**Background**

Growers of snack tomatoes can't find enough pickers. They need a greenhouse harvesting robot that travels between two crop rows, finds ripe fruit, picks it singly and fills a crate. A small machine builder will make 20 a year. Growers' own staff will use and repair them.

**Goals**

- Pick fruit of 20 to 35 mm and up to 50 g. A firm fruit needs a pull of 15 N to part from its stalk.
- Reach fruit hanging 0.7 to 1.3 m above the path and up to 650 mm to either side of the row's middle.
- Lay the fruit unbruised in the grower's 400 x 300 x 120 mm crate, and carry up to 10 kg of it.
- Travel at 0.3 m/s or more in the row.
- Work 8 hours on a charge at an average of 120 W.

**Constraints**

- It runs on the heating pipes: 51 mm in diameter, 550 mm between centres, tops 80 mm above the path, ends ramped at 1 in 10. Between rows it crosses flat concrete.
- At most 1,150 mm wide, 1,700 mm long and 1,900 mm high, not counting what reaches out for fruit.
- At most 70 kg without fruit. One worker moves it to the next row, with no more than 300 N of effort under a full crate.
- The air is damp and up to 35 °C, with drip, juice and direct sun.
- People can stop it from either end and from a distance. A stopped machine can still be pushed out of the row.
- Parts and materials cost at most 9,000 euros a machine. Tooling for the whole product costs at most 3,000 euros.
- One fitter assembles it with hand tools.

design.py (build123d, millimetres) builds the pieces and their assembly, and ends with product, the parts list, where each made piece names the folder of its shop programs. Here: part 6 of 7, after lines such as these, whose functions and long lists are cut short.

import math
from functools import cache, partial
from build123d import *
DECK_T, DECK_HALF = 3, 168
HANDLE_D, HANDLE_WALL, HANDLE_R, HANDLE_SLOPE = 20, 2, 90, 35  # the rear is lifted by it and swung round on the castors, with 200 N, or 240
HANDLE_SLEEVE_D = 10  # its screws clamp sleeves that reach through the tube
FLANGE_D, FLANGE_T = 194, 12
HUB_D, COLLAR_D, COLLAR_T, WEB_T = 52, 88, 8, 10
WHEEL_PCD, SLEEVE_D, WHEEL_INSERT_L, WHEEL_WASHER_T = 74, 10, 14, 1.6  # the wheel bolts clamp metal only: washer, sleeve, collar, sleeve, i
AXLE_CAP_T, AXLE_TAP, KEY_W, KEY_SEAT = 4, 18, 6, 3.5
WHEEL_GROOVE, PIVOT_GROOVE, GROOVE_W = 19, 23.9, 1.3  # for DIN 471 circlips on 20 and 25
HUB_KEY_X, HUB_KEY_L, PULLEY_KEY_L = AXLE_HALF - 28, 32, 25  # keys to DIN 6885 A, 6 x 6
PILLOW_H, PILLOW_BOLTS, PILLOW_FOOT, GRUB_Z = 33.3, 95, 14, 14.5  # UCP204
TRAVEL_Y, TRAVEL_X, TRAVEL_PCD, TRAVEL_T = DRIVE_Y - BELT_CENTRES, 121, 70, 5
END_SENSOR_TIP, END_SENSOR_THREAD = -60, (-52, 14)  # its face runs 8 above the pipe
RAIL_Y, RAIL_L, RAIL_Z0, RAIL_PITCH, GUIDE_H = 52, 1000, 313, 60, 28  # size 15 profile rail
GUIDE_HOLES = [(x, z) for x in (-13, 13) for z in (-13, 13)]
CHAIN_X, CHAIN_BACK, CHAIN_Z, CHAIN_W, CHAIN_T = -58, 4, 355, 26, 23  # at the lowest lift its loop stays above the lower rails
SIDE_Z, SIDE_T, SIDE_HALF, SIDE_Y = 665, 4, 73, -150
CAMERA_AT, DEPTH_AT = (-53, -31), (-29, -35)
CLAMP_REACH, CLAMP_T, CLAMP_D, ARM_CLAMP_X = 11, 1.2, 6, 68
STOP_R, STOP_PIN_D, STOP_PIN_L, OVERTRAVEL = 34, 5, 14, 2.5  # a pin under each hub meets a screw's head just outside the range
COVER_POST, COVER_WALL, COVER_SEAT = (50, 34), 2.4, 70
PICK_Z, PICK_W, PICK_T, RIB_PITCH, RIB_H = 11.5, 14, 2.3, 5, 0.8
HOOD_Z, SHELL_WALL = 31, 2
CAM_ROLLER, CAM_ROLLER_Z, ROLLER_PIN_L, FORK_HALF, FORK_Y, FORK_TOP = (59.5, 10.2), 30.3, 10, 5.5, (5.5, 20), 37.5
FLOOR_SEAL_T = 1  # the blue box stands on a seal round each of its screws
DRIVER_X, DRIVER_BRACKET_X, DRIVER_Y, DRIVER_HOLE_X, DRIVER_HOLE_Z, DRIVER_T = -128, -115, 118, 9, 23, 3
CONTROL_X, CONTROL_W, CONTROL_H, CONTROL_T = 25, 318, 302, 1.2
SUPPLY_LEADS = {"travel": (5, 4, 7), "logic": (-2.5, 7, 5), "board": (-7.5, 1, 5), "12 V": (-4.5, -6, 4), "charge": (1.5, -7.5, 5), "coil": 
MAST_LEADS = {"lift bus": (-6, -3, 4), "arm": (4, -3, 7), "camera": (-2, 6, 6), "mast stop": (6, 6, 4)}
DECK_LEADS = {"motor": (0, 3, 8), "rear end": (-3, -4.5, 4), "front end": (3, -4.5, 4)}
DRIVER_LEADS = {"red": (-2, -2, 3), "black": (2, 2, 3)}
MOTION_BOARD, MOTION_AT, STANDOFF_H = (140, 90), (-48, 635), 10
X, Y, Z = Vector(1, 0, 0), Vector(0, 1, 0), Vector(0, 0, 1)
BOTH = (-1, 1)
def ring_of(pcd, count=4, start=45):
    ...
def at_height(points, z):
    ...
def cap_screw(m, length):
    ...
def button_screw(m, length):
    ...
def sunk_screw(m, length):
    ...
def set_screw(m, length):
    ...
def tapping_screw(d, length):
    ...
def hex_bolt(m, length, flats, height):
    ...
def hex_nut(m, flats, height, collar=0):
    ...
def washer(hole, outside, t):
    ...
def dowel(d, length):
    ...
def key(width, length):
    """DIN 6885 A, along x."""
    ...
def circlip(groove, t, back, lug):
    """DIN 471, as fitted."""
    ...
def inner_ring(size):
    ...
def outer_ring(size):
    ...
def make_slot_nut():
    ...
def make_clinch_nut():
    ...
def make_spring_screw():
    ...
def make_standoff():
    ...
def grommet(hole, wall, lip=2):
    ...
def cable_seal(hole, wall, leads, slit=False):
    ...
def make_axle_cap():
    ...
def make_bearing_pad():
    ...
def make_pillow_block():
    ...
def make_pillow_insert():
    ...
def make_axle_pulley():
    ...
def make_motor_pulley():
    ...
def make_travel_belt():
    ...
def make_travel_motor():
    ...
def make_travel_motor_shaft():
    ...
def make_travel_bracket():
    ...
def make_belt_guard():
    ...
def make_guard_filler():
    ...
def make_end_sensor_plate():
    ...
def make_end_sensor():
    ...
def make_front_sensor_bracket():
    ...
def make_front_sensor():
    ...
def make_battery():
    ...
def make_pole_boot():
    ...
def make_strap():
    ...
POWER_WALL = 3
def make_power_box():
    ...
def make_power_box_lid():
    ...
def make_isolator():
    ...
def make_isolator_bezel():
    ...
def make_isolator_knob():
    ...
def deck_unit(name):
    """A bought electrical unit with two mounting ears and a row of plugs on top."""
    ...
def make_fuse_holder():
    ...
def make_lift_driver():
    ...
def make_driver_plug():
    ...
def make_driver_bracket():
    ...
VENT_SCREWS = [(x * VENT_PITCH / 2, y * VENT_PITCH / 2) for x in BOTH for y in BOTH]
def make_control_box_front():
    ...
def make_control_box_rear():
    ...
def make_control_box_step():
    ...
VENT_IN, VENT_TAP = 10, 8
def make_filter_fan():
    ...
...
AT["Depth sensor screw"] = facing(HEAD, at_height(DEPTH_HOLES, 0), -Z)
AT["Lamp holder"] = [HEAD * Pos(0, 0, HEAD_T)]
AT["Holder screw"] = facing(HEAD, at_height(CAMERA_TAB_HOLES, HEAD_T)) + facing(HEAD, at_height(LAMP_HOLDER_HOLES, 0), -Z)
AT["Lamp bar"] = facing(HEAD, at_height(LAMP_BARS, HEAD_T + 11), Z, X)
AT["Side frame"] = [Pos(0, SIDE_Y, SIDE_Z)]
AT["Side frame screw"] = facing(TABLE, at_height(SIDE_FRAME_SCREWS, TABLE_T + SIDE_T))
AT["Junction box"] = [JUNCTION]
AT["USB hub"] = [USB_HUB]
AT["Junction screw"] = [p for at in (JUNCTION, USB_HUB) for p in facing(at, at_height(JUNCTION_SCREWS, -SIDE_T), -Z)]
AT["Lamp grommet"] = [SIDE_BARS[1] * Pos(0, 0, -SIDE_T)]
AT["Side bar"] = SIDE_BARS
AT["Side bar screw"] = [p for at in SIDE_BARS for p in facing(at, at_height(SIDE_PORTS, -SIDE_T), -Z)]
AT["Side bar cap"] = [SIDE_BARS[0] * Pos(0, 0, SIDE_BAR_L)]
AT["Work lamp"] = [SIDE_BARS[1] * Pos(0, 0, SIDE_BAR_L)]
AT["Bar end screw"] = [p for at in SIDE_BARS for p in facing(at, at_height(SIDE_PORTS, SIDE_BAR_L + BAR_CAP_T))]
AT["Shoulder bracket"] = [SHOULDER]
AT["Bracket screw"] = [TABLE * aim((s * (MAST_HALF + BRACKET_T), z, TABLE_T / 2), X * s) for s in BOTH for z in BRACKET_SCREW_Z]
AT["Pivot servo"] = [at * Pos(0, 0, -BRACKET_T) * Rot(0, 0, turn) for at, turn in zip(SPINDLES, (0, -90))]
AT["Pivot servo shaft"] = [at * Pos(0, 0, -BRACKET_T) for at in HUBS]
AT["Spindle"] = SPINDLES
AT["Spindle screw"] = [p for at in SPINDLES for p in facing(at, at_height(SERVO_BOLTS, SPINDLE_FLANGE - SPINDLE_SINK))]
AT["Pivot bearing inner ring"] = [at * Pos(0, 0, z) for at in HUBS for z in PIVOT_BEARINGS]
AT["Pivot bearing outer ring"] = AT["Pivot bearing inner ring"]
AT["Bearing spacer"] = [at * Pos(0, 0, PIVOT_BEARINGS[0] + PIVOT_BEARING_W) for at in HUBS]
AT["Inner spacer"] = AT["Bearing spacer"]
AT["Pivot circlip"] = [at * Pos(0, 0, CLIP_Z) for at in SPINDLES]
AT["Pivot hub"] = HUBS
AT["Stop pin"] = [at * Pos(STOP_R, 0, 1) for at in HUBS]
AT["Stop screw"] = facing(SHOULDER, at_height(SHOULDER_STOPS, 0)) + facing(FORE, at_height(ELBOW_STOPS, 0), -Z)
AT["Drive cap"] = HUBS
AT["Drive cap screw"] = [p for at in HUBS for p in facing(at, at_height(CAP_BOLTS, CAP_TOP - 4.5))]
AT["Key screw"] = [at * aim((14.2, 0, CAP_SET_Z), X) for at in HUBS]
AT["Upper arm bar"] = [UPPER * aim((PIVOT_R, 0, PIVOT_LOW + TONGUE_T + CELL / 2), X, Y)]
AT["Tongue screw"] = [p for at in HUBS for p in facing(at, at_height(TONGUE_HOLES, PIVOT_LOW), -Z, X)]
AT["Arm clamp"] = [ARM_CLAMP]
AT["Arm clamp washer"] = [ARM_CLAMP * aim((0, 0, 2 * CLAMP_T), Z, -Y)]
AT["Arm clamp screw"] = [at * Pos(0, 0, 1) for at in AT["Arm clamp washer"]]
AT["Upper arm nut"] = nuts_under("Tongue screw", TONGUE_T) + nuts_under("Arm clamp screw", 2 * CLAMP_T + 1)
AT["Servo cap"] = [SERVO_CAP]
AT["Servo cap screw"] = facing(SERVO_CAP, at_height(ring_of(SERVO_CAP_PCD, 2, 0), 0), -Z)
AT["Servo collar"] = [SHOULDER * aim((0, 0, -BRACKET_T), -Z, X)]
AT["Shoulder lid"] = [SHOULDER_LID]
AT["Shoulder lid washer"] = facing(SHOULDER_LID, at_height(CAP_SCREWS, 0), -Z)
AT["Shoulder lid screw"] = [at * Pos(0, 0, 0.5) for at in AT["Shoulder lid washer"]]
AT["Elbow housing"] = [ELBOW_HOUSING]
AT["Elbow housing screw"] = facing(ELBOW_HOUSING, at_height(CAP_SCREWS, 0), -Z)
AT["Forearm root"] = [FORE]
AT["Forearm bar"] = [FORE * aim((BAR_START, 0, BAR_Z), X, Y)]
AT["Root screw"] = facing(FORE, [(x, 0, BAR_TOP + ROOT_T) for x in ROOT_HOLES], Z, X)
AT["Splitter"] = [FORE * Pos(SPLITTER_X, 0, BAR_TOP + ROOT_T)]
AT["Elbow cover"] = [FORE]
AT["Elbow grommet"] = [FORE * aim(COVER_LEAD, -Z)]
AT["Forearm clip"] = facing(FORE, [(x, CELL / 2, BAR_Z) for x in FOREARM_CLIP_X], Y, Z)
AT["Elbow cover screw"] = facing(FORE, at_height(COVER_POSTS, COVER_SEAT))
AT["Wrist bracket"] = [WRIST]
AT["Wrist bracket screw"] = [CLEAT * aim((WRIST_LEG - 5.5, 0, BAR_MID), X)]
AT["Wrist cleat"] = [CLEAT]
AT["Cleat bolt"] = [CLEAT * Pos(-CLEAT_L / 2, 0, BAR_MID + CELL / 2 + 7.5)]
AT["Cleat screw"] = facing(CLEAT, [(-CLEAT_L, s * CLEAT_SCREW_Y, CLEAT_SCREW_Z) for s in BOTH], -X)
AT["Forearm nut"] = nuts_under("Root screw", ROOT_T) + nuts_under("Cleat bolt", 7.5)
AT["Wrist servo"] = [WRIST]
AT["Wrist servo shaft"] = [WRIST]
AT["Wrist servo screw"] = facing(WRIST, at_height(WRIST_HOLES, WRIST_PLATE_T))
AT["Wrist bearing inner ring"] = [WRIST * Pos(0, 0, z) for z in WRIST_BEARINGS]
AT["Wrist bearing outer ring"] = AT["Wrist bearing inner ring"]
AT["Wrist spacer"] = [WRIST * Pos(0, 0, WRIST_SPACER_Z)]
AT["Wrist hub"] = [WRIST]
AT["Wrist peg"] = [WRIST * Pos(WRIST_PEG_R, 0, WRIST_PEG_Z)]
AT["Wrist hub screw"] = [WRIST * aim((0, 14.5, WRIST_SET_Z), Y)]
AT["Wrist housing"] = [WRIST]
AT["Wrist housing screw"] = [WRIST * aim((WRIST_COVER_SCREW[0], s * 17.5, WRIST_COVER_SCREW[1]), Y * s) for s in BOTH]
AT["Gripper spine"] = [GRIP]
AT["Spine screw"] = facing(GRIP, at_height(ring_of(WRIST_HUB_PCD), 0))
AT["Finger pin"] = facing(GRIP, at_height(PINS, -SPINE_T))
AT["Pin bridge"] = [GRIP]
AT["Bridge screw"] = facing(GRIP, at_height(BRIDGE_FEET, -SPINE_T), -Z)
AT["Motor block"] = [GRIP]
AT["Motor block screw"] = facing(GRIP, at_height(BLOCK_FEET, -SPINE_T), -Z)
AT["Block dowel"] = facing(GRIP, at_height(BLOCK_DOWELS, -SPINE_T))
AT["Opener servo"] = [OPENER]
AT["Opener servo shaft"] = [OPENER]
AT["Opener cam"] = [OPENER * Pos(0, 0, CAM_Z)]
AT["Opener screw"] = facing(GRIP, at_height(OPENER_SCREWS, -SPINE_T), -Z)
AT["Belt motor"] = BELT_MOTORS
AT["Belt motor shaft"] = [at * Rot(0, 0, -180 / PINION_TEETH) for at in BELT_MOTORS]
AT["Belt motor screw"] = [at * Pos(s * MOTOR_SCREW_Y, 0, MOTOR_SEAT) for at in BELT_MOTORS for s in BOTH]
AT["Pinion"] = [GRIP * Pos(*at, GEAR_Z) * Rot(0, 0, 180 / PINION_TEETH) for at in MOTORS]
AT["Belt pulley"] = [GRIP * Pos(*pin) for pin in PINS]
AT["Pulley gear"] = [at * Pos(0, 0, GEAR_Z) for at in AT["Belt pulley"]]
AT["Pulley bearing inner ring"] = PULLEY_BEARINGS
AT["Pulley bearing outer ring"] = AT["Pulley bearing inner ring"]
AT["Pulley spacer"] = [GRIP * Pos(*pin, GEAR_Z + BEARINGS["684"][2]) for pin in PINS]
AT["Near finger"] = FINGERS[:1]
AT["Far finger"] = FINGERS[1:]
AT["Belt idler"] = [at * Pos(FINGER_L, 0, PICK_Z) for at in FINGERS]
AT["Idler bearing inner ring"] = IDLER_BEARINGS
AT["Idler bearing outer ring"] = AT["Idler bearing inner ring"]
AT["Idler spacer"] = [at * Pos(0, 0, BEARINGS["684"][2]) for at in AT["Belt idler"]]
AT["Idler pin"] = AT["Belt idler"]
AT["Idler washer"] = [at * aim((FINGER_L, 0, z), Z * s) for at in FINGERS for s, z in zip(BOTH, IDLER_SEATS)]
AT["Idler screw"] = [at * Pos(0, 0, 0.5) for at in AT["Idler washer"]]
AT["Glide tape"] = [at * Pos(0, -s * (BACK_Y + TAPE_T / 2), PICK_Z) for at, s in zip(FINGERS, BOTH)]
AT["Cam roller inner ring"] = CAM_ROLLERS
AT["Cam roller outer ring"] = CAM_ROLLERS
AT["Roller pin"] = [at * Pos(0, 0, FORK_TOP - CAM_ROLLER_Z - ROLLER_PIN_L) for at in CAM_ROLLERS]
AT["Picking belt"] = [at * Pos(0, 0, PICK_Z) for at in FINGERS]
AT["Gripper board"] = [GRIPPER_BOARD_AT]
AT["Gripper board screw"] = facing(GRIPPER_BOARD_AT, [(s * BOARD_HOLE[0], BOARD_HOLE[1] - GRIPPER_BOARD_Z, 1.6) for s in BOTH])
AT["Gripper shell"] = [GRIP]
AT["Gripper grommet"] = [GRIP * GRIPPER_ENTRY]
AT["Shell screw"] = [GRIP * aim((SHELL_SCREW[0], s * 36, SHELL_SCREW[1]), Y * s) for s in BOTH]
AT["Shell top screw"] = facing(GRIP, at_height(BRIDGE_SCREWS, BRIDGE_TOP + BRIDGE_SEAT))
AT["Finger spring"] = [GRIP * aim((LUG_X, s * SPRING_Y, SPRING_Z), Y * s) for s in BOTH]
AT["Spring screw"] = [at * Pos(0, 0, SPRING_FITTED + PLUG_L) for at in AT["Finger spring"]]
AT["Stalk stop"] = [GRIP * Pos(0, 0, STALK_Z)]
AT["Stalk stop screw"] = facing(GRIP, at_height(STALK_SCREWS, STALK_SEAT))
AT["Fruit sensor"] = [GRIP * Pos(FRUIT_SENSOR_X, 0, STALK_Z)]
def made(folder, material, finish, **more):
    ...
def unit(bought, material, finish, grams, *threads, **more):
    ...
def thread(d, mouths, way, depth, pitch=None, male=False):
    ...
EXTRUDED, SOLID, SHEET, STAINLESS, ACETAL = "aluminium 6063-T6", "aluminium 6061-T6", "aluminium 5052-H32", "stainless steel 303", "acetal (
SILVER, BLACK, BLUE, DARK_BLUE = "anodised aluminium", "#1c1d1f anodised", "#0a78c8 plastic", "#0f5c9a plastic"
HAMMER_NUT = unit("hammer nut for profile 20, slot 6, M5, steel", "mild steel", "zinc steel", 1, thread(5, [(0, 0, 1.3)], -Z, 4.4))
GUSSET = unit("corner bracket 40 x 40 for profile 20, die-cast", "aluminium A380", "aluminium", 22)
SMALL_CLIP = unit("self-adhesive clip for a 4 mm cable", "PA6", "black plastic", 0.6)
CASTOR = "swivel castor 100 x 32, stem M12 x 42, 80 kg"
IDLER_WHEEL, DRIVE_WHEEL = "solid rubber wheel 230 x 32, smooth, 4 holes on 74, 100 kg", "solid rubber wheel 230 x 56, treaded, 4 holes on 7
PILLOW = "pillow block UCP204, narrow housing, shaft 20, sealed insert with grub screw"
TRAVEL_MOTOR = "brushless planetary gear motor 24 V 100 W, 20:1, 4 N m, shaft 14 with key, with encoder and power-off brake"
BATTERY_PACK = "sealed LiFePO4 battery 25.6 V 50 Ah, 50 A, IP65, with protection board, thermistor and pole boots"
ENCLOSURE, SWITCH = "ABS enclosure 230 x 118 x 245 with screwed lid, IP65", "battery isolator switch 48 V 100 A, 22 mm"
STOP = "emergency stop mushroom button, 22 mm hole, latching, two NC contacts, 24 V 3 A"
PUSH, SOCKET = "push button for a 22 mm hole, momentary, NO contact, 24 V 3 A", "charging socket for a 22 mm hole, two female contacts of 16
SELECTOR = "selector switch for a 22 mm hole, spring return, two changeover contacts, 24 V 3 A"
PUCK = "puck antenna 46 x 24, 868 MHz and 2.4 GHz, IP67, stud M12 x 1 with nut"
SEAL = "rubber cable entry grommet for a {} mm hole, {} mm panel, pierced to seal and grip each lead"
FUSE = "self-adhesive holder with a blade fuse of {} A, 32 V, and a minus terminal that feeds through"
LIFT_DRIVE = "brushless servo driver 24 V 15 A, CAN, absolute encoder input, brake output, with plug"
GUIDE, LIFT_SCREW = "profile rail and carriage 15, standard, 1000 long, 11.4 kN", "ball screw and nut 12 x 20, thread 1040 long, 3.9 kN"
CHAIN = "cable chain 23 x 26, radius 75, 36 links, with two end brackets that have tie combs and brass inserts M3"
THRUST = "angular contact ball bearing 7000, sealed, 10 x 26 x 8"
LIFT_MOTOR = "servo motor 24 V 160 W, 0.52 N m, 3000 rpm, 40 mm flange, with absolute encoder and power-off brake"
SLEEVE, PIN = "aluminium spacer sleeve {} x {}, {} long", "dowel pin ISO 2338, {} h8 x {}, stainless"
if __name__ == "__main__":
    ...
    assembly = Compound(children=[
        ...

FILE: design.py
        *[at * key(KEY_W, HUB_KEY_L) for at in AT["Hub key"]],  # Hub key
        *[at * key(KEY_W, PULLEY_KEY_L) for at in AT["Pulley key"]],  # Pulley key
        *[at * make_axle_cap() for at in AT["Axle cap"]],  # Axle cap
        *[at * cap_screw(8, 20) for at in AT["Axle screw"]],  # Axle screw
        *[at * make_bearing_pad() for at in AT["Bearing pad"]],  # Bearing pad
        *[at * cap_screw(5, 16) for at in AT["Pad screw"]],  # Pad screw
        *[at * make_pillow_block() for at in AT["Pillow block"]],  # Pillow block
        *[at * make_pillow_insert() for at in AT["Pillow insert"]],  # Pillow insert
        *[at * set_screw(6, 6) for at in AT["Insert screw"]],  # Insert screw
        *[at * washer(10.5, 20, 2) for at in AT["Pillow washer"]],  # Pillow washer
        *[at * hex_bolt(10, 30, 16, 6.4) for at in AT["Pillow bolt"]],  # Pillow bolt
        *[at * make_axle_pulley() for at in AT["Axle pulley"]],  # Axle pulley
        *[at * make_motor_pulley() for at in AT["Motor pulley"]],  # Motor pulley
        *[at * set_screw(5, 8) for at in AT["Pulley screw"]],  # Pulley screw
        *[at * make_travel_belt() for at in AT["Travel belt"]],  # Travel belt
        *[at * make_travel_bracket() for at in AT["Travel bracket"]],  # Travel bracket
        *[at * cap_screw(5, 10) for at in AT["Travel bracket screw"]],  # Travel bracket screw
        *[at * make_travel_motor() for at in AT["Travel motor"]],  # Travel motor
        *[at * make_travel_motor_shaft() for at in AT["Travel motor shaft"]],  # Travel motor shaft
        *[at * cap_screw(5, 12) for at in AT["Travel motor screw"]],  # Travel motor screw
        *[at * make_belt_guard() for at in AT["Belt guard"]],  # Belt guard
        *[at * make_guard_filler() for at in AT["Guard filler"]],  # Guard filler
        *[at * tapping_screw(3.5, 13) for at in AT["Guard screw"]],  # Guard screw
        *[at * washer(5.3, 10, 1) for at in AT["Guard washer"]],  # Guard washer
        *[at * button_screw(5, 10) for at in AT["Guard bolt"]],  # Guard bolt
        *[at * make_end_sensor_plate() for at in AT["End sensor plate"]],  # End sensor plate
        *[at * cap_screw(5, 10) for at in AT["End plate screw"]],  # End plate screw
        *[at * make_end_sensor() for at in AT["End sensor"]],  # End sensor
        *[at * hex_nut(18, 24, 4) for at in AT["End sensor nut"]],  # End sensor nut
        *[at * make_front_sensor_bracket() for at in AT["Front sensor bracket"]],  # Front sensor bracket
        *[at * cap_screw(5, 8) for at in AT["Front bracket screw"]],  # Front bracket screw
        *[at * make_front_sensor() for at in AT["Front sensor"]],  # Front sensor
        *[at * button_screw(3, 16) for at in AT["Front sensor screw"]],  # Front sensor screw
        *[at * lead_clamp(4, 5) for at in AT["Rail clamp"]],  # Rail clamp
        *[at * washer(5.3, 10, 1) for at in AT["Rail clamp washer"]],  # Rail clamp washer
        *[at * button_screw(5, 8) for at in AT["Rail clamp screw"]],  # Rail clamp screw
        *[at * make_battery() for at in AT["Battery"]],  # Battery
        *[at * make_pole_boot() for at in AT["Pole boot"]],  # Pole boot
        *[at * make_strap() for at in AT["Strap"]],  # Strap
        *[at * make_power_box() for at in AT["Power box"]],  # Power box
        *[at * make_power_box_lid() for at in AT["Power box lid"]],  # Power box lid
        *[at * make_isolator() for at in AT["Isolator"]],  # Isolator
        *[at * make_isolator_bezel() for at in AT["Isolator bezel"]],  # Isolator bezel
        *[at * make_isolator_knob() for at in AT["Isolator knob"]],  # Isolator knob
        *[at * deck_unit("computer") for at in AT["Computer"]],  # Computer
        *[at * deck_unit("travel driver") for at in AT["Travel driver"]],  # Travel driver
        *[at * deck_unit("safety relay") for at in AT["Safety relay"]],  # Safety relay
        *[at * deck_unit("radio stop") for at in AT["Radio stop"]],  # Radio stop
        *[at * deck_unit("contactor") for at in AT["Contactor"]],  # Contactor
        *[at * deck_unit("precharge") for at in AT["Precharge"]],  # Precharge
        *[at * deck_unit("fuse block") for at in AT["Fuse block"]],  # Fuse block
        *[at * deck_unit("converter") for at in AT["Converter"]],  # Converter
        *[at * make_fuse_holder() for at in AT["Charge fuse"]],  # Charge fuse
        *[at * make_fuse_holder() for at in AT["Converter fuse"]],  # Converter fuse
        *[at * make_clinch_nut() for at in AT["Deck nut"]],  # Deck nut
        *[at * cap_screw(4, 10) for at in AT["Unit screw"]],  # Unit screw
        *[at * washer(5.7, 10, FLOOR_SEAL_T) for at in AT["Floor seal"]],  # Floor seal
        *[at * cap_screw(4, 14) for at in AT["Power unit screw"]],  # Power unit screw
        *[at * make_standoff() for at in AT["Standoff"]],  # Standoff
        *[at * make_motion_board() for at in AT["Motion board"]],  # Motion board
        *[at * cap_screw(3, 6) for at in AT["Motion board screw"]],  # Motion board screw
        *[at * make_control_box_front() for at in AT["Control box front"]],  # Control box front
        *[at * make_control_box_rear() for at in AT["Control box rear"]],  # Control box rear
        *[at * make_control_box_step() for at in AT["Control box step"]],  # Control box step
        *[at * washer(5.3, 10, 1) for at in AT["Control box washer"]],  # Control box washer
        *[at * button_screw(5, 10) for at in AT["Control box screw"]],  # Control box screw
        *[at * button_screw(5, 12) for at in AT["Control box bolt"]],  # Control box bolt
        *[at * hex_nut(5, 8, 4.7, 1.5) for at in AT["Control box nut"]],  # Control box nut
        *[at * make_clinch_nut() for at in AT["Clinch nut"]],  # Clinch nut
        *[at * make_filter_fan() for at in AT["Filter fan"]],  # Filter fan
        *[at * make_outlet_filter() for at in AT["Outlet filter"]],  # Outlet filter
        *[at * button_screw(4, 8) for at in AT["Vent screw"]],  # Vent screw
        *[at * make_control_box_lid() for at in AT["Control box lid"]],  # Control box lid
        *[at * make_lid_gasket() for at in AT["Lid gasket"]],  # Lid gasket
        *[at * washer(4.5, 7, 1) for at in AT["Lid seal"]],  # Lid seal
        *[at * button_screw(4, 10) for at in AT["Lid screw"]],  # Lid screw
        *[at * make_stop_post() for at in AT["Stop post"]],  # Stop post
        *[at * tapping_screw(3.5, 13) for at in AT["Stop post screw"]],  # Stop post screw
        *[at * grommet(8, CONTROL_T) for at in AT["Stop post grommet"]],  # Stop post grommet
        *[at * make_antenna() for at in AT["Antenna"]],  # Antenna
        *[at * hex_nut(12, 16, 4) for at in AT["Antenna nut"]],  # Antenna nut
        *[at * make_shelf_arm() for at in AT["Shelf arm"]],  # Shelf arm
        *[at * button_screw(5, 8) for at in AT["Shelf arm screw"]],  # Shelf arm screw
        *[at * make_clinch_nut() for at in AT["Shelf nut"]],  # Shelf nut
        *[at * make_shelf() for at in AT["Shelf"]],  # Shelf
        *[at * button_screw(4, 8) for at in AT["Shelf screw"]],  # Shelf screw
        *[at * make_shelf_liner() for at in AT["Shelf liner"]],  # Shelf liner
        *[at * make_landing_mat() for at in AT["Landing mat"]],  # Landing mat
        *[at * make_button_body() for at in AT["Stop button body"]],  # Stop button body
        *[at * make_stop_button_head() for at in AT["Stop button head"]],  # Stop button head
        *[at * washer(22, 29, 6) for at in AT["Stop button nut"]],  # Stop button nut
        *[at * make_button_contacts() for at in AT["Stop button contacts"]],  # Stop button contacts
        *[at * make_button_body() for at in AT["Reset button body"]],  # Reset button body
        *[at * make_reset_button_head() for at in AT["Reset button head"]],  # Reset button head
        *[at * washer(22, 29, 6) for at in AT["Reset button nut"]],  # Reset button nut
        *[at * make_button_contacts() for at in AT["Reset button contacts"]],  # Reset button contacts
        *[at * make_button_body() for at in AT["Release switch body"]],  # Release switch body
        *[at * make_release_switch_head() for at in AT["Release switch head"]],  # Release switch head
        *[at * washer(22, 29, 6) for at in AT["Release switch nut"]],  # Release switch nut
        *[at * make_button_contacts() for at in AT["Release switch contacts"]],  # Release switch contacts
        *[at * make_charge_socket() for at in AT["Charge socket"]],  # Charge socket
        *[at * washer(22, 29, 6) for at in AT["Charge socket nut"]],  # Charge socket nut
        *[at * make_lift_driver() for at in AT["Lift driver"]],  # Lift driver
        *[at * make_driver_plug() for at in AT["Driver plug"]],  # Driver plug
        *[at * make_driver_bracket() for at in AT["Driver bracket"]],  # Driver bracket
        *[at * cap_screw(5, 8) for at in AT["Driver bracket screw"]],  # Driver bracket screw
        *[at * button_screw(4, 8) for at in AT["Driver screw"]],  # Driver screw
        *[at * cable_seal(28, CONTROL_T, MAST_LEADS, slit=True) for at in AT["Mast lead seal"]],  # Mast lead seal
        *[at * cable_seal(28, CONTROL_T, SUPPLY_LEADS) for at in AT["Harness seal"]],  # Harness seal
        *[at * cable_seal(28, POWER_WALL, SUPPLY_LEADS) for at in AT["Supply seal"]],  # Supply seal
        *[at * cable_seal(20, POWER_WALL, DRIVER_LEADS) for at in AT["Driver lead seal"]],  # Driver lead seal
        *[at * cable_seal(20, DECK_T, DECK_LEADS) for at in AT["Deck grommet"]],  # Deck grommet
        *[at * grommet(12, POWER_WALL, 3) for at in AT["Lid grommet"]],  # Lid grommet
        *[at * make_mast_body() for at in AT["Mast body"]],  # Mast body
        *[at * make_mast_foot_plate() for at in AT["Mast foot plate"]],  # Mast foot plate
        *[at * button_screw(5, 12) for at in AT["Foot plate screw"]],  # Foot plate screw
        *[at * make_foot_block() for at in AT["Foot block"]],  # Foot block
        *[at * cap_screw(5, 35) for at in AT["Foot block screw"]],  # Foot block screw
        *[at * cap_screw(5, 45) for at in AT["Mast bolt"]],  # Mast bolt
        *[at * washer(5.3, 10, 1) for at in AT["Tie washer"]],  # Tie washer
        *[at * cap_screw(5, 55) for at in AT["Tie bolt"]],  # Tie bolt
        *[at * make_guide_rail() for at in AT["Guide rail"]],  # Guide rail
        *[at * make_guide_block() for at in AT["Guide block"]],  # Guide block
        *[at * cap_screw(4, 16) for at in AT["Rail screw"]],  # Rail screw
        *[at * make_ball_screw() for at in AT["Ball screw"]],  # Ball screw
        *[at * make_ball_nut() for at in AT["Ball nut"]],  # Ball nut
        *[at * cap_screw(4, 20) for at in AT["Ball nut screw"]],  # Ball nut screw
        *[at * make_slider() for at in AT["Slider"]],  # Slider
        *[at * cap_screw(4, 35) for at in AT["Slider screw"]],  # Slider screw
        *[at * make_low_block() for at in AT["Low block"]],  # Low block
        *[at * cap_screw(4, 20) for at in AT["Low block screw"]],  # Low block screw

        *[at * inner_ring("608") for at in AT["Low bearing inner ring"]],  # Low bearing inner ring
        *[at * outer_ring("608") for at in AT["Low bearing outer ring"]],  # Low bearing outer ring
        *[at * circlip(7.6, 0.8, 1.5, 3.2) for at in AT["Screw circlip"]],  # Screw circlip
        *[at * make_buffer() for at in AT["Buffer"]],  # Buffer
        *[at * make_top_block() for at in AT["Top block"]],  # Top block
        *[at * cap_screw(5, 35) for at in AT["Top block screw"]],  # Top block screw
        *[at * inner_ring("7000") for at in AT["Thrust bearing inner ring"]],  # Thrust bearing inner ring
        *[at * outer_ring("7000") for at in AT["Thrust bearing outer ring"]],  # Thrust bearing outer ring
        *[at * hex_nut(10, 16, 8) for at in AT["Lock nut"]],  # Lock nut
        *[at * make_motor_mount() for at in AT["Motor mount"]],  # Motor mount
        *[at * make_coupling() for at in AT["Coupling"]],  # Coupling
        *[at * make_lift_motor() for at in AT["Lift motor"]],  # Lift motor
        *[at * make_lift_motor_shaft() for at in AT["Lift motor shaft"]],  # Lift motor shaft
        *[at * cap_screw(4, 65) for at in AT["Lift motor screw"]],  # Lift motor screw
        *[at * make_motor_cover() for at in AT["Motor cover"]],  # Motor cover
        *[at * button_screw(4, 20) for at in AT["Motor cover screw"]],  # Motor cover screw
        *[at * make_strip_pad() for at in AT["Strip pad"]],  # Strip pad
        *[at * button_screw(4, 8) for at in AT["Strip pad screw"]],  # Strip pad screw
        *[at * make_magnet_strip() for at in AT["Magnet strip"]],  # Magnet strip
        *[at * make_strip_glide() for at in AT["Strip glide"]],  # Strip glide
        *[at * make_cover_strip() for at in AT["Cover strip"]],  # Cover strip
        *[at * make_strip_clamp() for at in AT["Strip clamp"]],  # Strip clamp
        *[at * button_screw(3, 8) for at in AT["Strip screw"]],  # Strip screw
        *[at * make_cable_chain() for at in AT["Cable chain"]],  # Cable chain
        *[at * make_chain_end() for at in AT["Chain end"]],  # Chain end
        *[at * cable_clip(7) for at in AT["Cable clip"]],  # Cable clip
        *[at * cable_clip(4) for at in AT["Stop lead clip"]],  # Stop lead clip
        *[at * make_chain_anchor() for at in AT["Chain anchor"]],  # Chain anchor
        *[at * cap_screw(5, 8) for at in AT["Chain anchor screw"]],  # Chain anchor screw
        *[at * button_screw(3, 6) for at in AT["Chain screw"]],  # Chain screw
        *[at * make_slot_nut() for at in AT["Frame nut"]],  # Frame nut
        *[at * make_table() for at in AT["Table"]],  # Table
        *[at * cap_screw(5, 12) for at in AT["Table screw"]],  # Table screw
        *[at * make_strip_shoe() for at in AT["Strip shoe"]],  # Strip shoe
        *[at * make_shoe_felt() for at in AT["Shoe felt"]],  # Shoe felt
        *[at * cap_screw(3, 8) for at in AT["Shoe screw"]],  # Shoe screw
        *[at * make_chain_arm() for at in AT["Chain arm"]],  # Chain arm
        *[at * cap_screw(4, 10) for at in AT["Chain arm screw"]],  # Chain arm screw
        *[at * make_sensor_plate() for at in AT["Sensor plate"]],  # Sensor plate
        *[at * cap_screw(5, 16) for at in AT["Sensor plate screw"]],  # Sensor plate screw
        *[at * lead_clamp(CLAMP_D, 4) for at in AT["Lead clamp"]],  # Lead clamp
        *[at * washer(4.3, 9, 0.8) for at in AT["Clamp washer"]],  # Clamp washer
        *[at * button_screw(4, 8) for at in AT["Clamp screw"]],  # Clamp screw
        *[at * make_camera_holder() for at in AT["Camera holder"]],  # Camera holder
        *[at * make_camera() for at in AT["Camera"]],  # Camera
        *[at * button_screw(3, 16) for at in AT["Camera screw"]],  # Camera screw
        *[at * make_camera_plug() for at in AT["Camera plug"]],  # Camera plug
        *[at * make_depth_riser() for at in AT["Depth riser"]],  # Depth riser
        *[at * make_depth_sensor() for at in AT["Depth sensor"]],  # Depth sensor
        *[at * button_screw(3, 25) for at in AT["Depth sensor screw"]],  # Depth sensor screw
        *[at * make_lamp_holder() for at in AT["Lamp holder"]],  # Lamp holder
        *[at * tapping_screw(2.9, 13) for at in AT["Holder screw"]],  # Holder screw
        *[at * make_lamp_bar() for at in AT["Lamp bar"]],  # Lamp bar
        *[at * make_side_frame() for at in AT["Side frame"]],  # Side frame
        *[at * cap_screw(5, 12) for at in AT["Side frame screw"]],  # Side frame screw
        *[at * make_junction_box() for at in AT["Junction box"]],  # Junction box
        *[at * make_junction_box() for at in AT["USB hub"]],  # USB hub
        *[at * button_screw(3, 10) for at in AT["Junction screw"]],  # Junction screw
        *[at * grommet(8, SIDE_T) for at in AT["Lamp grommet"]],  # Lamp grommet
        *[at * make_side_bar() for at in AT["Side bar"]],  # Side bar
        *[at * button_screw(4, 12) for at in AT["Side bar screw"]],  # Side bar screw
        *[at * make_side_bar_cap() for at in AT["Side bar cap"]],  # Side bar cap
        *[at * make_work_lamp() for at in AT["Work lamp"]],  # Work lamp
        *[at * button_screw(4, 10) for at in AT["Bar end screw"]],  # Bar end screw
        *[at * make_shoulder_bracket() for at in AT["Shoulder bracket"]],  # Shoulder bracket
        *[at * cap_screw(5, 16) for at in AT["Bracket screw"]],  # Bracket screw
        *[at * make_pivot_servo() for at in AT["Pivot servo"]],  # Pivot servo
        *[at * make_pivot_servo_shaft() for at in AT["Pivot servo shaft"]],  # Pivot servo shaft
        *[at * make_spindle() for at in AT["Spindle"]],  # Spindle
        *[at * cap_screw(3, 12) for at in AT["Spindle screw"]],  # Spindle screw
        *[at * inner_ring("6805") for at in AT["Pivot bearing inner ring"]],  # Pivot bearing inner ring
        *[at * outer_ring("6805") for at in AT["Pivot bearing outer ring"]],  # Pivot bearing outer ring
        *[at * make_bearing_spacer() for at in AT["Bearing spacer"]],  # Bearing spacer
        *[at * make_inner_spacer() for at in AT["Inner spacer"]],  # Inner spacer
        *[at * circlip(PIVOT_GROOVE, 1.2, 3, 4.4) for at in AT["Pivot circlip"]],  # Pivot circlip
        *[at * make_pivot_hub() for at in AT["Pivot hub"]],  # Pivot hub
        *[at * dowel(STOP_PIN_D, STOP_PIN_L) for at in AT["Stop pin"]],  # Stop pin
        *[at * cap_screw(4, 6) for at in AT["Stop screw"]],  # Stop screw
        *[at * make_drive_cap() for at in AT["Drive cap"]],  # Drive cap
        *[at * cap_screw(4, 12) for at in AT["Drive cap screw"]],  # Drive cap screw
        *[at * set_screw(3, 8) for at in AT["Key screw"]],  # Key screw
        *[at * make_upper_arm_bar() for at in AT["Upper arm bar"]],  # Upper arm bar
        *[at * sunk_screw(5, 12) for at in AT["Tongue screw"]],  # Tongue screw
        *[at * make_slot_nut() for at in AT["Upper arm nut"]],  # Upper arm nut
        *[at * lead_clamp(CLAMP_D, 5) for at in AT["Arm clamp"]],  # Arm clamp
        *[at * washer(5.3, 10, 1) for at in AT["Arm clamp washer"]],  # Arm clamp washer
        *[at * button_screw(5, 8) for at in AT["Arm clamp screw"]],  # Arm clamp screw
        *[at * make_servo_cap() for at in AT["Servo cap"]],  # Servo cap
        *[at * button_screw(3, 8) for at in AT["Servo cap screw"]],  # Servo cap screw
        *[at * make_servo_collar() for at in AT["Servo collar"]],  # Servo collar
        *[at * make_shoulder_lid() for at in AT["Shoulder lid"]],  # Shoulder lid
        *[at * washer(3.2, 7, 0.5) for at in AT["Shoulder lid washer"]],  # Shoulder lid washer
        *[at * button_screw(3, 8) for at in AT["Shoulder lid screw"]],  # Shoulder lid screw
        *[at * make_elbow_housing() for at in AT["Elbow housing"]],  # Elbow housing
        *[at * button_screw(3, 8) for at in AT["Elbow housing screw"]],  # Elbow housing screw
        *[at * make_forearm_root() for at in AT["Forearm root"]],  # Forearm root
        *[at * make_forearm_bar() for at in AT["Forearm bar"]],  # Forearm bar
        *[at * cap_screw(5, 10) for at in AT["Root screw"]],  # Root screw
        *[at * make_splitter() for at in AT["Splitter"]],  # Splitter
        *[at * make_elbow_cover() for at in AT["Elbow cover"]],  # Elbow cover

        *[at * grommet(12, COVER_WALL, 3) for at in AT["Elbow grommet"]],  # Elbow grommet
        *[at * cable_clip(4) for at in AT["Forearm clip"]],  # Forearm clip
        *[at * cap_screw(4, 70) for at in AT["Elbow cover screw"]],  # Elbow cover screw
        *[at * make_wrist_bracket() for at in AT["Wrist bracket"]],  # Wrist bracket
        *[at * cap_screw(5, 16) for at in AT["Wrist bracket screw"]],  # Wrist bracket screw
        *[at * make_wrist_cleat() for at in AT["Wrist cleat"]],  # Wrist cleat
        *[at * cap_screw(5, 12) for at in AT["Cleat bolt"]],  # Cleat bolt
        *[at * cap_screw(3, 25) for at in AT["Cleat screw"]],  # Cleat screw
        *[at * make_slot_nut() for at in AT["Forearm nut"]],  # Forearm nut
        *[at * make_wrist_servo() for at in AT["Wrist servo"]],  # Wrist servo
        *[at * make_wrist_servo_shaft() for at in AT["Wrist servo shaft"]],  # Wrist servo shaft
        *[at * cap_screw(2.5, 16) for at in AT["Wrist servo screw"]],  # Wrist servo screw
        *[at * inner_ring("6801") for at in AT["Wrist bearing inner ring"]],  # Wrist bearing inner ring
        *[at * outer_ring("6801") for at in AT["Wrist bearing outer ring"]],  # Wrist bearing outer ring
        *[at * make_wrist_spacer() for at in AT["Wrist spacer"]],  # Wrist spacer
        *[at * make_wrist_hub() for at in AT["Wrist hub"]],  # Wrist hub
        *[at * dowel(3, 10) for at in AT["Wrist peg"]],  # Wrist peg
        *[at * set_screw(4, 12) for at in AT["Wrist hub screw"]],  # Wrist hub screw
        *[at * make_wrist_housing() for at in AT["Wrist housing"]],  # Wrist housing
        *[at * cap_screw(2.5, 8) for at in AT["Wrist housing screw"]],  # Wrist housing screw
        *[at * make_gripper_spine() for at in AT["Gripper spine"]],  # Gripper spine
        *[at * cap_screw(3, 10) for at in AT["Spine screw"]],  # Spine screw
        *[at * dowel(4, 40) for at in AT["Finger pin"]],  # Finger pin
        *[at * make_pin_bridge() for at in AT["Pin bridge"]],  # Pin bridge
        *[at * button_screw(3, 10) for at in AT["Bridge screw"]],  # Bridge screw
        *[at * make_motor_block() for at in AT["Motor block"]],  # Motor block
        *[at * tapping_screw(2.9, 13) for at in AT["Motor block screw"]],  # Motor block screw
        *[at * dowel(2, 8) for at in AT["Block dowel"]],  # Block dowel
        *[at * make_opener_servo() for at in AT["Opener servo"]],  # Opener servo
        *[at * make_opener_servo_shaft() for at in AT["Opener servo shaft"]],  # Opener servo shaft
        *[at * make_opener_cam() for at in AT["Opener cam"]],  # Opener cam
        *[at * cap_screw(2.5, 8) for at in AT["Opener screw"]],  # Opener screw
        *[at * make_belt_motor() for at in AT["Belt motor"]],  # Belt motor
        *[at * make_belt_motor_shaft() for at in AT["Belt motor shaft"]],  # Belt motor shaft
        *[at * cap_screw(1.6, 3) for at in AT["Belt motor screw"]],  # Belt motor screw
        *[at * make_pinion() for at in AT["Pinion"]],  # Pinion
        *[at * make_belt_pulley() for at in AT["Belt pulley"]],  # Belt pulley
        *[at * make_pulley_gear() for at in AT["Pulley gear"]],  # Pulley gear
        *[at * inner_ring("684") for at in AT["Pulley bearing inner ring"]],  # Pulley bearing inner ring
        *[at * outer_ring("684") for at in AT["Pulley bearing outer ring"]],  # Pulley bearing outer ring
        *[at * make_pulley_spacer() for at in AT["Pulley spacer"]],  # Pulley spacer
        *[at * make_near_finger() for at in AT["Near finger"]],  # Near finger
        *[at * make_far_finger() for at in AT["Far finger"]],  # Far finger
        *[at * make_belt_idler() for at in AT["Belt idler"]],  # Belt idler
        *[at * inner_ring("684") for at in AT["Idler bearing inner ring"]],  # Idler bearing inner ring
        *[at * outer_ring("684") for at in AT["Idler bearing outer ring"]],  # Idler bearing outer ring
        *[at * make_idler_spacer() for at in AT["Idler spacer"]],  # Idler spacer
        *[at * washer(2.5, 4, PICK_W) for at in AT["Idler pin"]],  # Idler pin
        *[at * washer(2.7, 6, 0.5) for at in AT["Idler washer"]],  # Idler washer
        *[at * cap_screw(2.5, 8) for at in AT["Idler screw"]],  # Idler screw
        *[at * make_glide_tape() for at in AT["Glide tape"]],  # Glide tape
        *[at * inner_ring("684") for at in AT["Cam roller inner ring"]],  # Cam roller inner ring
        *[at * outer_ring("684") for at in AT["Cam roller outer ring"]],  # Cam roller outer ring
        *[at * dowel(4, ROLLER_PIN_L) for at in AT["Roller pin"]],  # Roller pin
        *[at * make_picking_belt() for at in AT["Picking belt"]],  # Picking belt
        *[at * make_gripper_board() for at in AT["Gripper board"]],  # Gripper board
        *[at * tapping_screw(2.2, 6.5) for at in AT["Gripper board screw"]],  # Gripper board screw
        *[at * make_gripper_shell() for at in AT["Gripper shell"]],  # Gripper shell
        *[at * grommet(8, SHELL_WALL) for at in AT["Gripper grommet"]],  # Gripper grommet
        *[at * tapping_screw(2.9, 9.5) for at in AT["Shell screw"]],  # Shell screw
        *[at * cap_screw(3, 10) for at in AT["Shell top screw"]],  # Shell top screw
        *[at * make_finger_spring() for at in AT["Finger spring"]],  # Finger spring
        *[at * make_spring_screw() for at in AT["Spring screw"]],  # Spring screw
        *[at * make_stalk_stop() for at in AT["Stalk stop"]],  # Stalk stop
        *[at * sunk_screw(3, 6) for at in AT["Stalk stop screw"]],  # Stalk stop screw
        *[at * make_fruit_sensor() for at in AT["Fruit sensor"]],  # Fruit sensor
    ])

    product = {
        "name": "Greenhouse tomato harvesting robot",
        "yearly": 20,
        "pieces": {
            "Crossbar": made("crossbar", EXTRUDED, SILVER),
            "Cross member": made("cross_member", EXTRUDED, SILVER),
            "Upper rail": made("upper_rail", EXTRUDED, SILVER),
            "Lower rail": made("lower_rail", EXTRUDED, SILVER),
            "Left raised piece": made("left_raised_piece", EXTRUDED, SILVER),
            "Right raised piece": made("right_raised_piece", EXTRUDED, SILVER),
            "Gusset": GUSSET,
            "Gusset screw": {"bought": "ISO4762 M5x10", "finish": "stainless steel"},
            "Mast gusset": GUSSET,
            "Mast gusset screw": {"bought": "ISO4762 M5x10", "finish": "stainless steel"},
            "Joining plate": made("joining_plate", SHEET, "aluminium"),
            "Port screw": {"bought": "ISO7380 M5x12", "finish": "stainless steel"},
            "Joining screw": {"bought": "ISO7380 M5x8", "finish": "stainless steel"},
            "Deck": made("deck", SHEET, "aluminium"),
            "Deck screw": {"bought": "ISO7380 M5x8", "finish": "stainless steel"},
            "Handle": made("handle", SOLID, "aluminium"),
            "Handle screw": {"bought": "ISO7380 M5x25", "finish": "stainless steel"},
            "Handle sleeve": unit(SLEEVE.format(HANDLE_SLEEVE_D, 5.3, HANDLE_D), SOLID, "aluminium", 3),
            "Castor plate": made("castor_plate", SOLID, "aluminium"),
            "Castor plate screw": {"bought": "ISO4762 M5x16", "finish": "stainless steel"},
            "Castor head": unit(CASTOR, "steel", "zinc steel", 95, thread(12, [(0, 0, 0)], Z, 41, male=True)),
            "Castor fork": unit(CASTOR, "steel", "zinc steel", 210),
            "Castor wheel": unit(CASTOR, "PP", "grey plastic", 85),
            "Castor tyre": unit(CASTOR, "rubber", "black rubber", 110),
            "Castor washer": {"bought": "ISO7089 M12"},
            "Castor nut": {"bought": "ISO7040 M12"},
            "Stub block": made("stub_block", SOLID, BLACK),
            "Stub block screw": {"bought": "ISO4762 M5x16", "finish": "stainless steel"},
            "Stub axle": made("stub_axle", STAINLESS, "stainless steel"),
            "Stub washer": {"bought": "ISO7089 M16"},
            "Stub nut": {"bought": "ISO7040 M16"},
            "Idler hub": made("idler_hub", SOLID, "aluminium"),
            "Wheel bearing inner ring": {"bought": "BEARING 6004"},
            "Wheel bearing outer ring": {"bought": "BEARING 6004"},
            "Wheel circlip": unit("shaft circlip DIN 471 20 x 1.2, groove 19 x 1.3", "spring steel", "blackened spring steel", 1.3, flexible=True),
            "Drive hub": made("drive_hub", SOLID, "aluminium"),

            "Rail roller": made("rail_roller", "PA6", "#c9c29c plastic"),
            "Rail flange": made("rail_flange", "HDPE", "white plastic"),
            "Idler wheel": unit(IDLER_WHEEL, "PP", "black plastic", 330),
            "Idler tyre": unit(IDLER_WHEEL, "rubber", "black rubber", 480),
            "Drive wheel": unit(DRIVE_WHEEL, "PP", "black plastic", 360),
            "Drive tyre": unit(DRIVE_WHEEL, "rubber", "black rubber", 740),
            "Wheel bolt": {"bought": "ISO4762 M6x45", "finish": "stainless steel"},
            "Wheel washer": unit("large washer ISO7093 M6, 18 x 1.6, stainless", "stainless steel 304", "stainless steel", 2.8),
            "Wheel sleeve": unit(SLEEVE.format(SLEEVE_D, 6.4, WEB_T), SOLID, "aluminium", 1.3),
            "Flange sleeve": unit(SLEEVE.format(SLEEVE_D, 6.4, FLANGE_T), SOLID, "aluminium", 1.5),
            "Roller insert": unit("screw-in threaded bush M6, outside M10, 14 long, brass", "brass", "brass", 5,
                                  thread(6, [(0, 0, 0)], Z, WHEEL_INSERT_L), thread(SLEEVE_D, [(0, 0, 0)], Z, WHEEL_INSERT_L, male=True)),
            "Drive axle": made("drive_axle", STAINLESS, "stainless steel"),
            "Hub key": unit("parallel key DIN6885 A 6 x 6 x 32, steel C45", "steel C45", "steel", 8.7),
            "Pulley key": unit("parallel key DIN6885 A 6 x 6 x 25, steel C45", "steel C45", "steel", 6.7),
            "Axle cap": made("axle_cap", "stainless steel 304", "stainless steel"),
            "Axle screw": {"bought": "ISO4762 M8x20", "finish": "stainless steel"},
            "Bearing pad": made("bearing_pad", SOLID, "aluminium"),
            "Pad screw": {"bought": "ISO4762 M5x16", "finish": "stainless steel"},
            "Pillow block": unit(PILLOW, "cast iron", "dark grey paint", 588),
            "Pillow insert": unit(PILLOW, "bearing steel 100Cr6", "bright steel", 72, thread(6, [(10, 0, GRUB_Z)], X, 4.1)),
            "Insert screw": {"bought": "ISO4026 M6x6"},
            "Pillow washer": {"bought": "ISO7089 M10"},
            "Pillow bolt": {"bought": "ISO4017 M10x30"},
            "Axle pulley": unit("timing pulley HTD 5M, 40 teeth, 15 mm belt, bore 20, keyway", SOLID, "aluminium", 166, thread(5, [(12.8, 0, 4)], X, 7.2)),
            "Motor pulley": unit("timing pulley HTD 5M, 20 teeth, 15 mm belt, bore 14, keyway", SOLID, "aluminium", 38, thread(5, [(9.3, 0, 4)], X, 4.7)),
            "Pulley screw": {"bought": "ISO4026 M5x8"},
            "Travel belt": unit("timing belt round-tooth 5 mm, 15 wide, endless, 400 long, 80 teeth", "rubber", "black rubber", 20, flexible=True),
            "Travel bracket": made("travel_bracket", SHEET, "aluminium"),
            "Travel bracket screw": {"bought": "ISO4762 M5x10", "finish": "stainless steel"},
            "Travel motor": unit(TRAVEL_MOTOR, "aluminium", "black paint", 1750, thread(5, at_height(ring_of(TRAVEL_PCD), 0), -Z, 10)),
            "Travel motor shaft": unit(TRAVEL_MOTOR, "steel", "steel", 50),
            "Travel motor screw": {"bought": "ISO4762 M5x12", "finish": "stainless steel"},
            "Belt guard": made("belt_guard", "PETG", "black plastic"),
            "Guard filler": made("guard_filler", "PETG", "black plastic"),
            "Guard screw": {"bought": "TAPPING 3.5x13"},
            "Guard washer": {"bought": "ISO7089 M5"},
            "Guard bolt": {"bought": "ISO7380 M5x10", "finish": "stainless steel"},
            "End sensor plate": made("end_sensor_plate", SHEET, "aluminium"),
            "End plate screw": {"bought": "ISO4762 M5x10", "finish": "stainless steel"},
            "End sensor": unit("inductive sensor M18, 12 mm range, 24 V, PNP", "brass", "nickel", 70, thread(18, [(0, 0, END_SENSOR_THREAD[0])], Z, END_SENSOR_THREAD[1] - END_SENSOR_THREAD[0], 1, male=True)),
            "End sensor nut": unit("sensor nut M18 x 1", "brass", "nickel", 8, thread(18, [(0, 0, 0)], Z, 4, 1)),
            "Front sensor bracket": made("front_sensor_bracket", SHEET, "aluminium"),
            "Front bracket screw": {"bought": "ISO4762 M5x8", "finish": "stainless steel"},
            "Front sensor": unit("laser sensor with background suppression, 20 to 150 mm, IP67, 24 V, PNP", "ABS", "black plastic", 15),
            "Front sensor screw": {"bought": "ISO7380 M3x16", "finish": "stainless steel"},
            "Rail clamp": unit("nylon P-clip 4 mm, 10 wide, M5, black", "PA6", "black plastic", 0.55, flexible=True),
            "Rail clamp washer": {"bought": "ISO7089 M5"},
            "Rail clamp screw": {"bought": "ISO7380 M5x8", "finish": "stainless steel"},
            "Battery": unit(BATTERY_PACK, "ABS", DARK_BLUE, 10500),
            "Pole boot": unit(BATTERY_PACK, "PVC", "#d9826a plastic", 8),
            "Strap": unit("lashing strap 22 mm with cam buckle, 250 daN", "webbing", "black fabric", 60, flexible=True),
            "Power box": unit(ENCLOSURE, "ABS", DARK_BLUE, 560),
            "Power box lid": unit(ENCLOSURE, "ABS", DARK_BLUE, 115),
            "Isolator": unit(SWITCH, "PA6", "black plastic", 90, thread(22, [(0, 0, 8)], -Z, 10, 1.5, male=True)),
            "Isolator bezel": unit(SWITCH, "PA6", "black plastic", 15, thread(22, [(0, 0, 0)], Z, 8, 1.5)),
            "Isolator knob": unit(SWITCH, "PA6", "black plastic", 8),
            "Computer": unit("vision computer, fanless, with radio, 9 to 36 V, 40 W", "aluminium", "dark grey paint", 950),
            "Travel driver": unit("brushless servo driver 24 V 15 A, CAN, encoder input, brake output", "aluminium", "black paint", 330),
            "Safety relay": unit("safety relay 18 to 32 V, two channels, manual reset, feedback loop, one output delayed", "PA6", "yellow plastic", 190),
            "Radio stop": unit("receiver of a radio emergency stop, two NC contacts, 12 to 32 V, 2 W, sold with its pendants", "PA6", "yellow plastic", 130),
            "Contactor": unit("DC contactor 48 V 50 A, mirror contact, coil 12 to 36 V, 3 W", "PA6", "grey plastic", 230),
            "Precharge": unit("precharge module 24 V, 10 ohm, with timer", "PA6", "black plastic", 30),
            "Fuse block": unit("fuse block with main fuse 40 A, six blade fuses 5 to 15 A on two buses, and a minus bus", "PA6", "black plastic", 110),
            "Converter": unit("DC converter 24 V to 12 V, 5 A", "aluminium", "aluminium", 170),
            "Charge fuse": unit(FUSE.format(15), "PA6", "black plastic", 12),
            "Converter fuse": unit(FUSE.format(3), "PA6", "black plastic", 12),
            "Deck nut": {"bought": "CLINCH M4"},
            "Unit screw": {"bought": "ISO4762 M4x10", "finish": "stainless steel"},
            "Floor seal": unit("bonded seal M5, 5.7 x 10 x 1, steel ring with a nitrile lip", "steel", "zinc steel", 0.3),
            "Power unit screw": {"bought": "ISO4762 M4x14", "finish": "stainless steel"},
            "Standoff": unit("brass standoff M3 x 10, male and female", "brass", "brass", 2.2, thread(3, [(0, 0, 0)], -Z, 6, male=True), thread(3, [(0, 0, STANDOFF_H)], -Z, 6)),
            "Motion board": made("motion_board", "FR4", "green"),
            "Motion board screw": {"bought": "ISO4762 M3x6", "finish": "stainless steel"},
            "Control box front": made("control_box_front", SHEET, "#26292c paint"),
            "Control box rear": made("control_box_rear", SHEET, "#26292c paint"),
            "Control box step": made("control_box_step", SHEET, "#26292c paint"),
            "Control box washer": {"bought": "ISO7089 M5"},
            "Control box screw": {"bought": "ISO7380 M5x10", "finish": "stainless steel"},
            "Control box bolt": {"bought": "ISO7380 M5x12", "finish": "stainless steel"},
            "Control box nut": {"bought": "ISO7040 M5"},
            "Clinch nut": {"bought": "CLINCH M4"},
            "Filter fan": unit("filter fan 116 x 116 for a cut-out of 92, with mat, gasket and brass inserts M4, IP54, 25 m3/h, 18 to 30 V, 4 W", "ABS", "light grey plastic", 200, thread(4, at_height(VENT_SCREWS, 0), Z, VENT_TAP)),
            "Outlet filter": unit("outlet filter 116 x 116 for a cut-out of 92, with mat, gasket and brass inserts M4, IP54", "ABS", "light grey plastic", 70, thread(4, at_height(VENT_SCREWS, 0), Z, VENT_TAP)),
            "Vent screw": {"bought": "ISO7380 M4x8", "finish": "stainless steel"},
            "Control box lid": made("control_box_lid", SHEET, "#26292c paint"),
            "Lid gasket": made("lid_gasket", "foam", "black foam"),
            "Lid seal": unit("bonded seal M4, 4.5 x 7 x 1, steel ring with a nitrile lip", "steel", "zinc steel", 0.15),
            "Lid screw": {"bought": "ISO7380 M4x10", "finish": "stainless steel"},
            "Stop post": made("stop_post", "PETG", "yellow plastic"),
            "Stop post screw": {"bought": "TAPPING 3.5x13"},
            "Stop post grommet": unit("rubber grommet for an 8 mm hole, bore 4, flange 12, 1.2 mm panel", "rubber", "black rubber", 0.4, flexible=True),
            "Antenna": unit(PUCK, "ABS", "black plastic", 45, thread(12, [(0, 0, 0)], -Z, 12, 1, male=True)),
            "Antenna nut": unit(PUCK, "brass", "nickel", 4, thread(12, [(0, 0, 0)], Z, 4, 1)),
            "Shelf arm": made("shelf_arm", SHEET, "aluminium"),
            "Shelf arm screw": {"bought": "ISO7380 M5x8", "finish": "stainless steel"},
            "Shelf nut": {"bought": "CLINCH M4"},
            "Shelf": made("shelf", SHEET, "aluminium"),
            "Shelf screw": {"bought": "ISO7380 M4x8", "finish": "stainless steel"},
            "Shelf liner": made("shelf_liner", "foam", "dark grey foam"),
            "Landing mat": made("landing_mat", "foam", "dark grey foam"),
            "Stop button body": unit(STOP, "PA6", "yellow plastic", 14, thread(22, [(0, 0, -13)], Z, 12.5, 1.5, male=True)),
            "Stop button head": unit(STOP, "PA6", "red plastic", 14),
            "Stop button nut": unit(STOP, "PA6", "grey plastic", 4, thread(22, [(0, 0, 0)], Z, 6, 1.5)),
            "Stop button contacts": unit(STOP, "PA6", "grey plastic", 28),
            "Reset button body": unit(PUSH, "PA6", "black plastic", 12, thread(22, [(0, 0, -13)], Z, 12.5, 1.5, male=True)),
            "Reset button head": unit(PUSH, "PA6", "blue plastic", 2),
            "Reset button nut": unit(PUSH, "PA6", "grey plastic", 4, thread(22, [(0, 0, 0)], Z, 6, 1.5)),
            "Reset button contacts": unit(PUSH, "PA6", "grey plastic", 28),
            "Release switch body": unit(SELECTOR, "PA6", "black plastic", 12, thread(22, [(0, 0, -13)], Z, 12.5, 1.5, male=True)),
            "Release switch head": unit(SELECTOR, "PA6", "black plastic", 3),
            "Release switch nut": unit(SELECTOR, "PA6", "grey plastic", 4, thread(22, [(0, 0, 0)], Z, 6, 1.5)),
            "Release switch contacts": unit(SELECTOR, "PA6", "grey plastic", 28),
            "Charge socket": unit(SOCKET, "PA6", "black plastic", 20, thread(22, [(0, 0, -13)], Z, 12.5, 1.5, male=True)),
            "Charge socket nut": unit(SOCKET, "PA6", "black plastic", 4, thread(22, [(0, 0, 0)], Z, 6, 1.5)),
            "Lift driver": unit(LIFT_DRIVE, "aluminium", "black paint", 190, thread(4, [(DRIVER_BRACKET_X - DRIVER_X + s * DRIVER_HOLE_X, 0, DRIVER_HOLE_Z) for s in BOTH], Y, 7)),
            "Driver plug": unit(LIFT_DRIVE, "PA6", "#1d3a2a plastic", 9),
            "Driver bracket": made("driver_bracket", SHEET, "aluminium"),
            "Driver bracket screw": {"bought": "ISO4762 M5x8", "finish": "stainless steel"},
            "Driver screw": {"bought": "ISO7380 M4x8", "finish": "stainless steel"},
            "Mast lead seal": unit("split " + SEAL.format(28, CONTROL_T), "rubber", "black rubber", 4, flexible=True),
            "Harness seal": unit(SEAL.format(28, CONTROL_T), "rubber", "black rubber", 4, flexible=True),
            "Supply seal": unit(SEAL.format(28, POWER_WALL), "rubber", "black rubber", 5, flexible=True),
            "Driver lead seal": unit(SEAL.format(20, POWER_WALL), "rubber", "black rubber", 3, flexible=True),
            "Deck grommet": unit(SEAL.format(20, DECK_T), "rubber", "black rubber", 2.5, flexible=True),
            "Lid grommet": unit("rubber grommet for a 12 mm hole, sealing on a 6 mm cable, 3 mm panel", "rubber", "black rubber", 0.9, flexible=True),
            "Mast body": made("mast_body", EXTRUDED, SILVER),
            "Mast foot plate": made("mast_foot_plate", SHEET, "aluminium"),
            "Foot plate screw": {"bought": "ISO7380 M5x12", "finish": "stainless steel"},
            "Foot block": made("foot_block", SOLID, "aluminium"),
            "Foot block screw": {"bought": "ISO4762 M5x35", "finish": "stainless steel"},
            "Mast bolt": {"bought": "ISO4762 M5x45", "finish": "stainless steel"},
            "Tie washer": {"bought": "ISO7089 M5"},
            "Tie bolt": {"bought": "ISO4762 M5x55", "finish": "stainless steel"},
            "Guide rail": unit(GUIDE, "bearing steel", "ground steel", 1450),
            "Guide block": unit(GUIDE, "bearing steel", "ground steel", 180, thread(4, [(x, -GUIDE_H, z) for x, z in GUIDE_HOLES], Y, 5)),
            "Rail screw": {"bought": "ISO4762 M4x16", "finish": "stainless steel"},
            "Ball screw": unit(LIFT_SCREW, "bearing steel", "bright steel", 900, thread(10, [(0, 0, SCREW_L + 14)], Z, 12, 1, male=True)),
            "Ball nut": unit(LIFT_SCREW, "bearing steel", "grey steel", 150),
            "Ball nut screw": {"bought": "ISO4762 M4x20", "finish": "stainless steel"},
            "Slider": made("slider", SOLID, SILVER),
            "Slider screw": {"bought": "ISO4762 M4x35", "finish": "stainless steel"},
            "Low block": made("low_block", SOLID, "aluminium"),
            "Low block screw": {"bought": "ISO4762 M4x20", "finish": "stainless steel"},
            "Low bearing inner ring": {"bought": "BEARING 608"},
            "Low bearing outer ring": {"bought": "BEARING 608"},
            "Screw circlip": unit("shaft circlip DIN 471 8 x 0.8, groove 7.6 x 0.9", "spring steel", "blackened spring steel", 0.2, flexible=True),
            "Buffer": unit("rubber stop buffer 15 x 15, stud M4 x 10", "rubber", "black rubber", 5, thread(4, [(0, 0, 0)], -Z, 10, male=True)),
            "Top block": made("top_block", SOLID, SILVER),
            "Top block screw": {"bought": "ISO4762 M5x35", "finish": "stainless steel"},
            "Thrust bearing inner ring": unit(THRUST, "bearing steel", "bright steel", 6),
            "Thrust bearing outer ring": unit(THRUST, "bearing steel", "bright steel", 14),
            "Lock nut": unit("self-locking bearing nut for a ball screw, M10 x 1, 16 across flats, 8 high", "steel C45", "blackened steel", 9, thread(10, [(0, 0, 0)], Z, 8, 1)),
            "Motor mount": made("motor_mount", SOLID, "aluminium"),
            "Coupling": unit("clamp coupling 25 x 30, bores 8 and 8, 2 N m", "aluminium", "aluminium", 30),
            "Lift motor": unit(LIFT_MOTOR, "aluminium", "black paint", 780),
            "Lift motor shaft": unit(LIFT_MOTOR, "steel", "steel", 20),
            "Lift motor screw": {"bought": "ISO4762 M4x65", "finish": "stainless steel"},
            "Motor cover": made("motor_cover", "PETG", "#a9adb0 plastic"),
            "Motor cover screw": {"bought": "ISO7380 M4x20", "finish": "stainless steel"},
            "Strip pad": made("strip_pad", SOLID, "aluminium"),
            "Strip pad screw": {"bought": "ISO7380 M4x8", "finish": "stainless steel"},
            "Magnet strip": unit("self-adhesive magnetic strip 2 x 1.5, 1235 long", "rubber", "black rubber", 13, flexible=True),
            "Strip glide": unit("self-adhesive nylon glide, 14 x 1, 36 long", "PA6", "white plastic", 0.6),
            "Cover strip": made("cover_strip", "stainless spring steel 301", "stainless steel", flexible=True),
            "Strip clamp": made("strip_clamp", "stainless steel 304", "stainless steel"),
            "Strip screw": {"bought": "ISO7380 M3x8", "finish": "stainless steel"},
            "Cable chain": unit(CHAIN, "PA6", "black plastic", 230, flexible=True),
            "Chain end": unit(CHAIN, "PA6", "black plastic", 8, thread(3, [(0, CHAIN_T / 2, z) for z in CHAIN_END_HOLES], -Y, 3)),
            "Cable clip": unit("self-adhesive clip for a 7 mm cable", "PA6", "white plastic", 0.8),
            "Stop lead clip": SMALL_CLIP,
            "Chain anchor": made("chain_anchor", SHEET, "aluminium"),
            "Chain anchor screw": {"bought": "ISO4762 M5x8", "finish": "stainless steel"},
            "Chain screw": {"bought": "ISO7380 M3x6", "finish": "stainless steel"},
            "Frame nut": HAMMER_NUT,
            "Table": made("table", SOLID, SILVER),
            "Table screw": {"bought": "ISO4762 M5x12", "finish": "stainless steel"},
            "Strip shoe": made("strip_shoe", SHEET, "aluminium"),
            "Shoe felt": unit("self-adhesive felt strip 10 x 4, 48 long", "felt", "black fabric", 0.5),
            "Shoe screw": {"bought": "ISO4762 M3x8", "finish": "stainless steel"},
            "Chain arm": made("chain_arm", SHEET, "aluminium"),
            "Chain arm screw": {"bought": "ISO4762 M4x10", "finish": "stainless steel"},
            "Sensor plate": made("sensor_plate", SHEET, "aluminium"),
            "Sensor plate screw": {"bought": "ISO4762 M5x16", "finish": "stainless steel"},
            "Lead clamp": unit("nylon P-clip 6 mm, 10 wide, M4, black", "PA6", "black plastic", 0.65, flexible=True),
            "Clamp washer": {"bought": "ISO7089 M4"},
            "Clamp screw": {"bought": "ISO7380 M4x8", "finish": "stainless steel"},
            "Camera holder": made("camera_holder", "PETG", BLUE),
            "Camera": unit("colour camera with a lens of 150 degrees, global shutter, USB 3 on a Type-C socket, 5 V 2 W", "aluminium", "black paint", 45, thread(3, [(x - CAMERA_AT[0], y - CAMERA_AT[1], 0) for x, y in CAMERA_HOLES], Z, 6.5)),
            "Camera screw": {"bought": "ISO7380 M3x16", "finish": "stainless steel"},
            "Camera plug": unit("USB Type-C plug, moulded on its lead", "PVC", "black plastic", 3),
            "Depth riser": made("depth_riser", "PETG", "black plastic"),
            "Depth sensor": unit("time-of-flight depth sensor, 140 degrees, USB, 5 V 2 W", "aluminium", "black paint", 25, thread(3, at_height(DEPTH_SCREWS, 0), Z, DEPTH_TAP)),
            "Depth sensor screw": {"bought": "ISO7380 M3x25", "finish": "stainless steel"},
            "Lamp holder": made("lamp_holder", "PETG", BLUE),
            "Holder screw": {"bought": "TAPPING 2.9x13"},
            "Lamp bar": unit("LED module, four white, self-adhesive, with its resistors, 12 V 1 W", "PC", "white plastic", 4),
            "Side frame": made("side_frame", SHEET, "aluminium"),
            "Side frame screw": {"bought": "ISO4762 M5x12", "finish": "stainless steel"},
            "Junction box": unit("sealed distribution box, one plug in and three out, six poles, 30 V 10 A", "PA6", "black plastic", 45, thread(3, at_height(JUNCTION_SCREWS, 0), Z, 7)),
            "USB hub": unit("sealed USB 3 hub, two ports of 5 V 0.9 A, powered from 12 V", "PA6", "black plastic", 45, thread(3, at_height(JUNCTION_SCREWS, 0), Z, 7)),
            "Junction screw": {"bought": "ISO7380 M3x10", "finish": "stainless steel"},
            "Lamp grommet": unit("rubber grommet for an 8 mm hole, bore 4, flange 12, 4 mm panel", "rubber", "black rubber", 0.5, flexible=True),
            "Side bar": made("side_bar", SOLID, SILVER),
            "Side bar screw": {"bought": "ISO7380 M4x12", "finish": "stainless steel"},
            "Side bar cap": made("side_bar_cap", SHEET, "aluminium"),
            "Work lamp": unit("LED spot on a flange, 12 V 2 W", "aluminium", "white plastic", 14),
            "Bar end screw": {"bought": "ISO7380 M4x10", "finish": "stainless steel"},
            "Shoulder bracket": made("shoulder_bracket", SHEET, BLACK),
            "Bracket screw": {"bought": "ISO4762 M5x16", "finish": "stainless steel"},
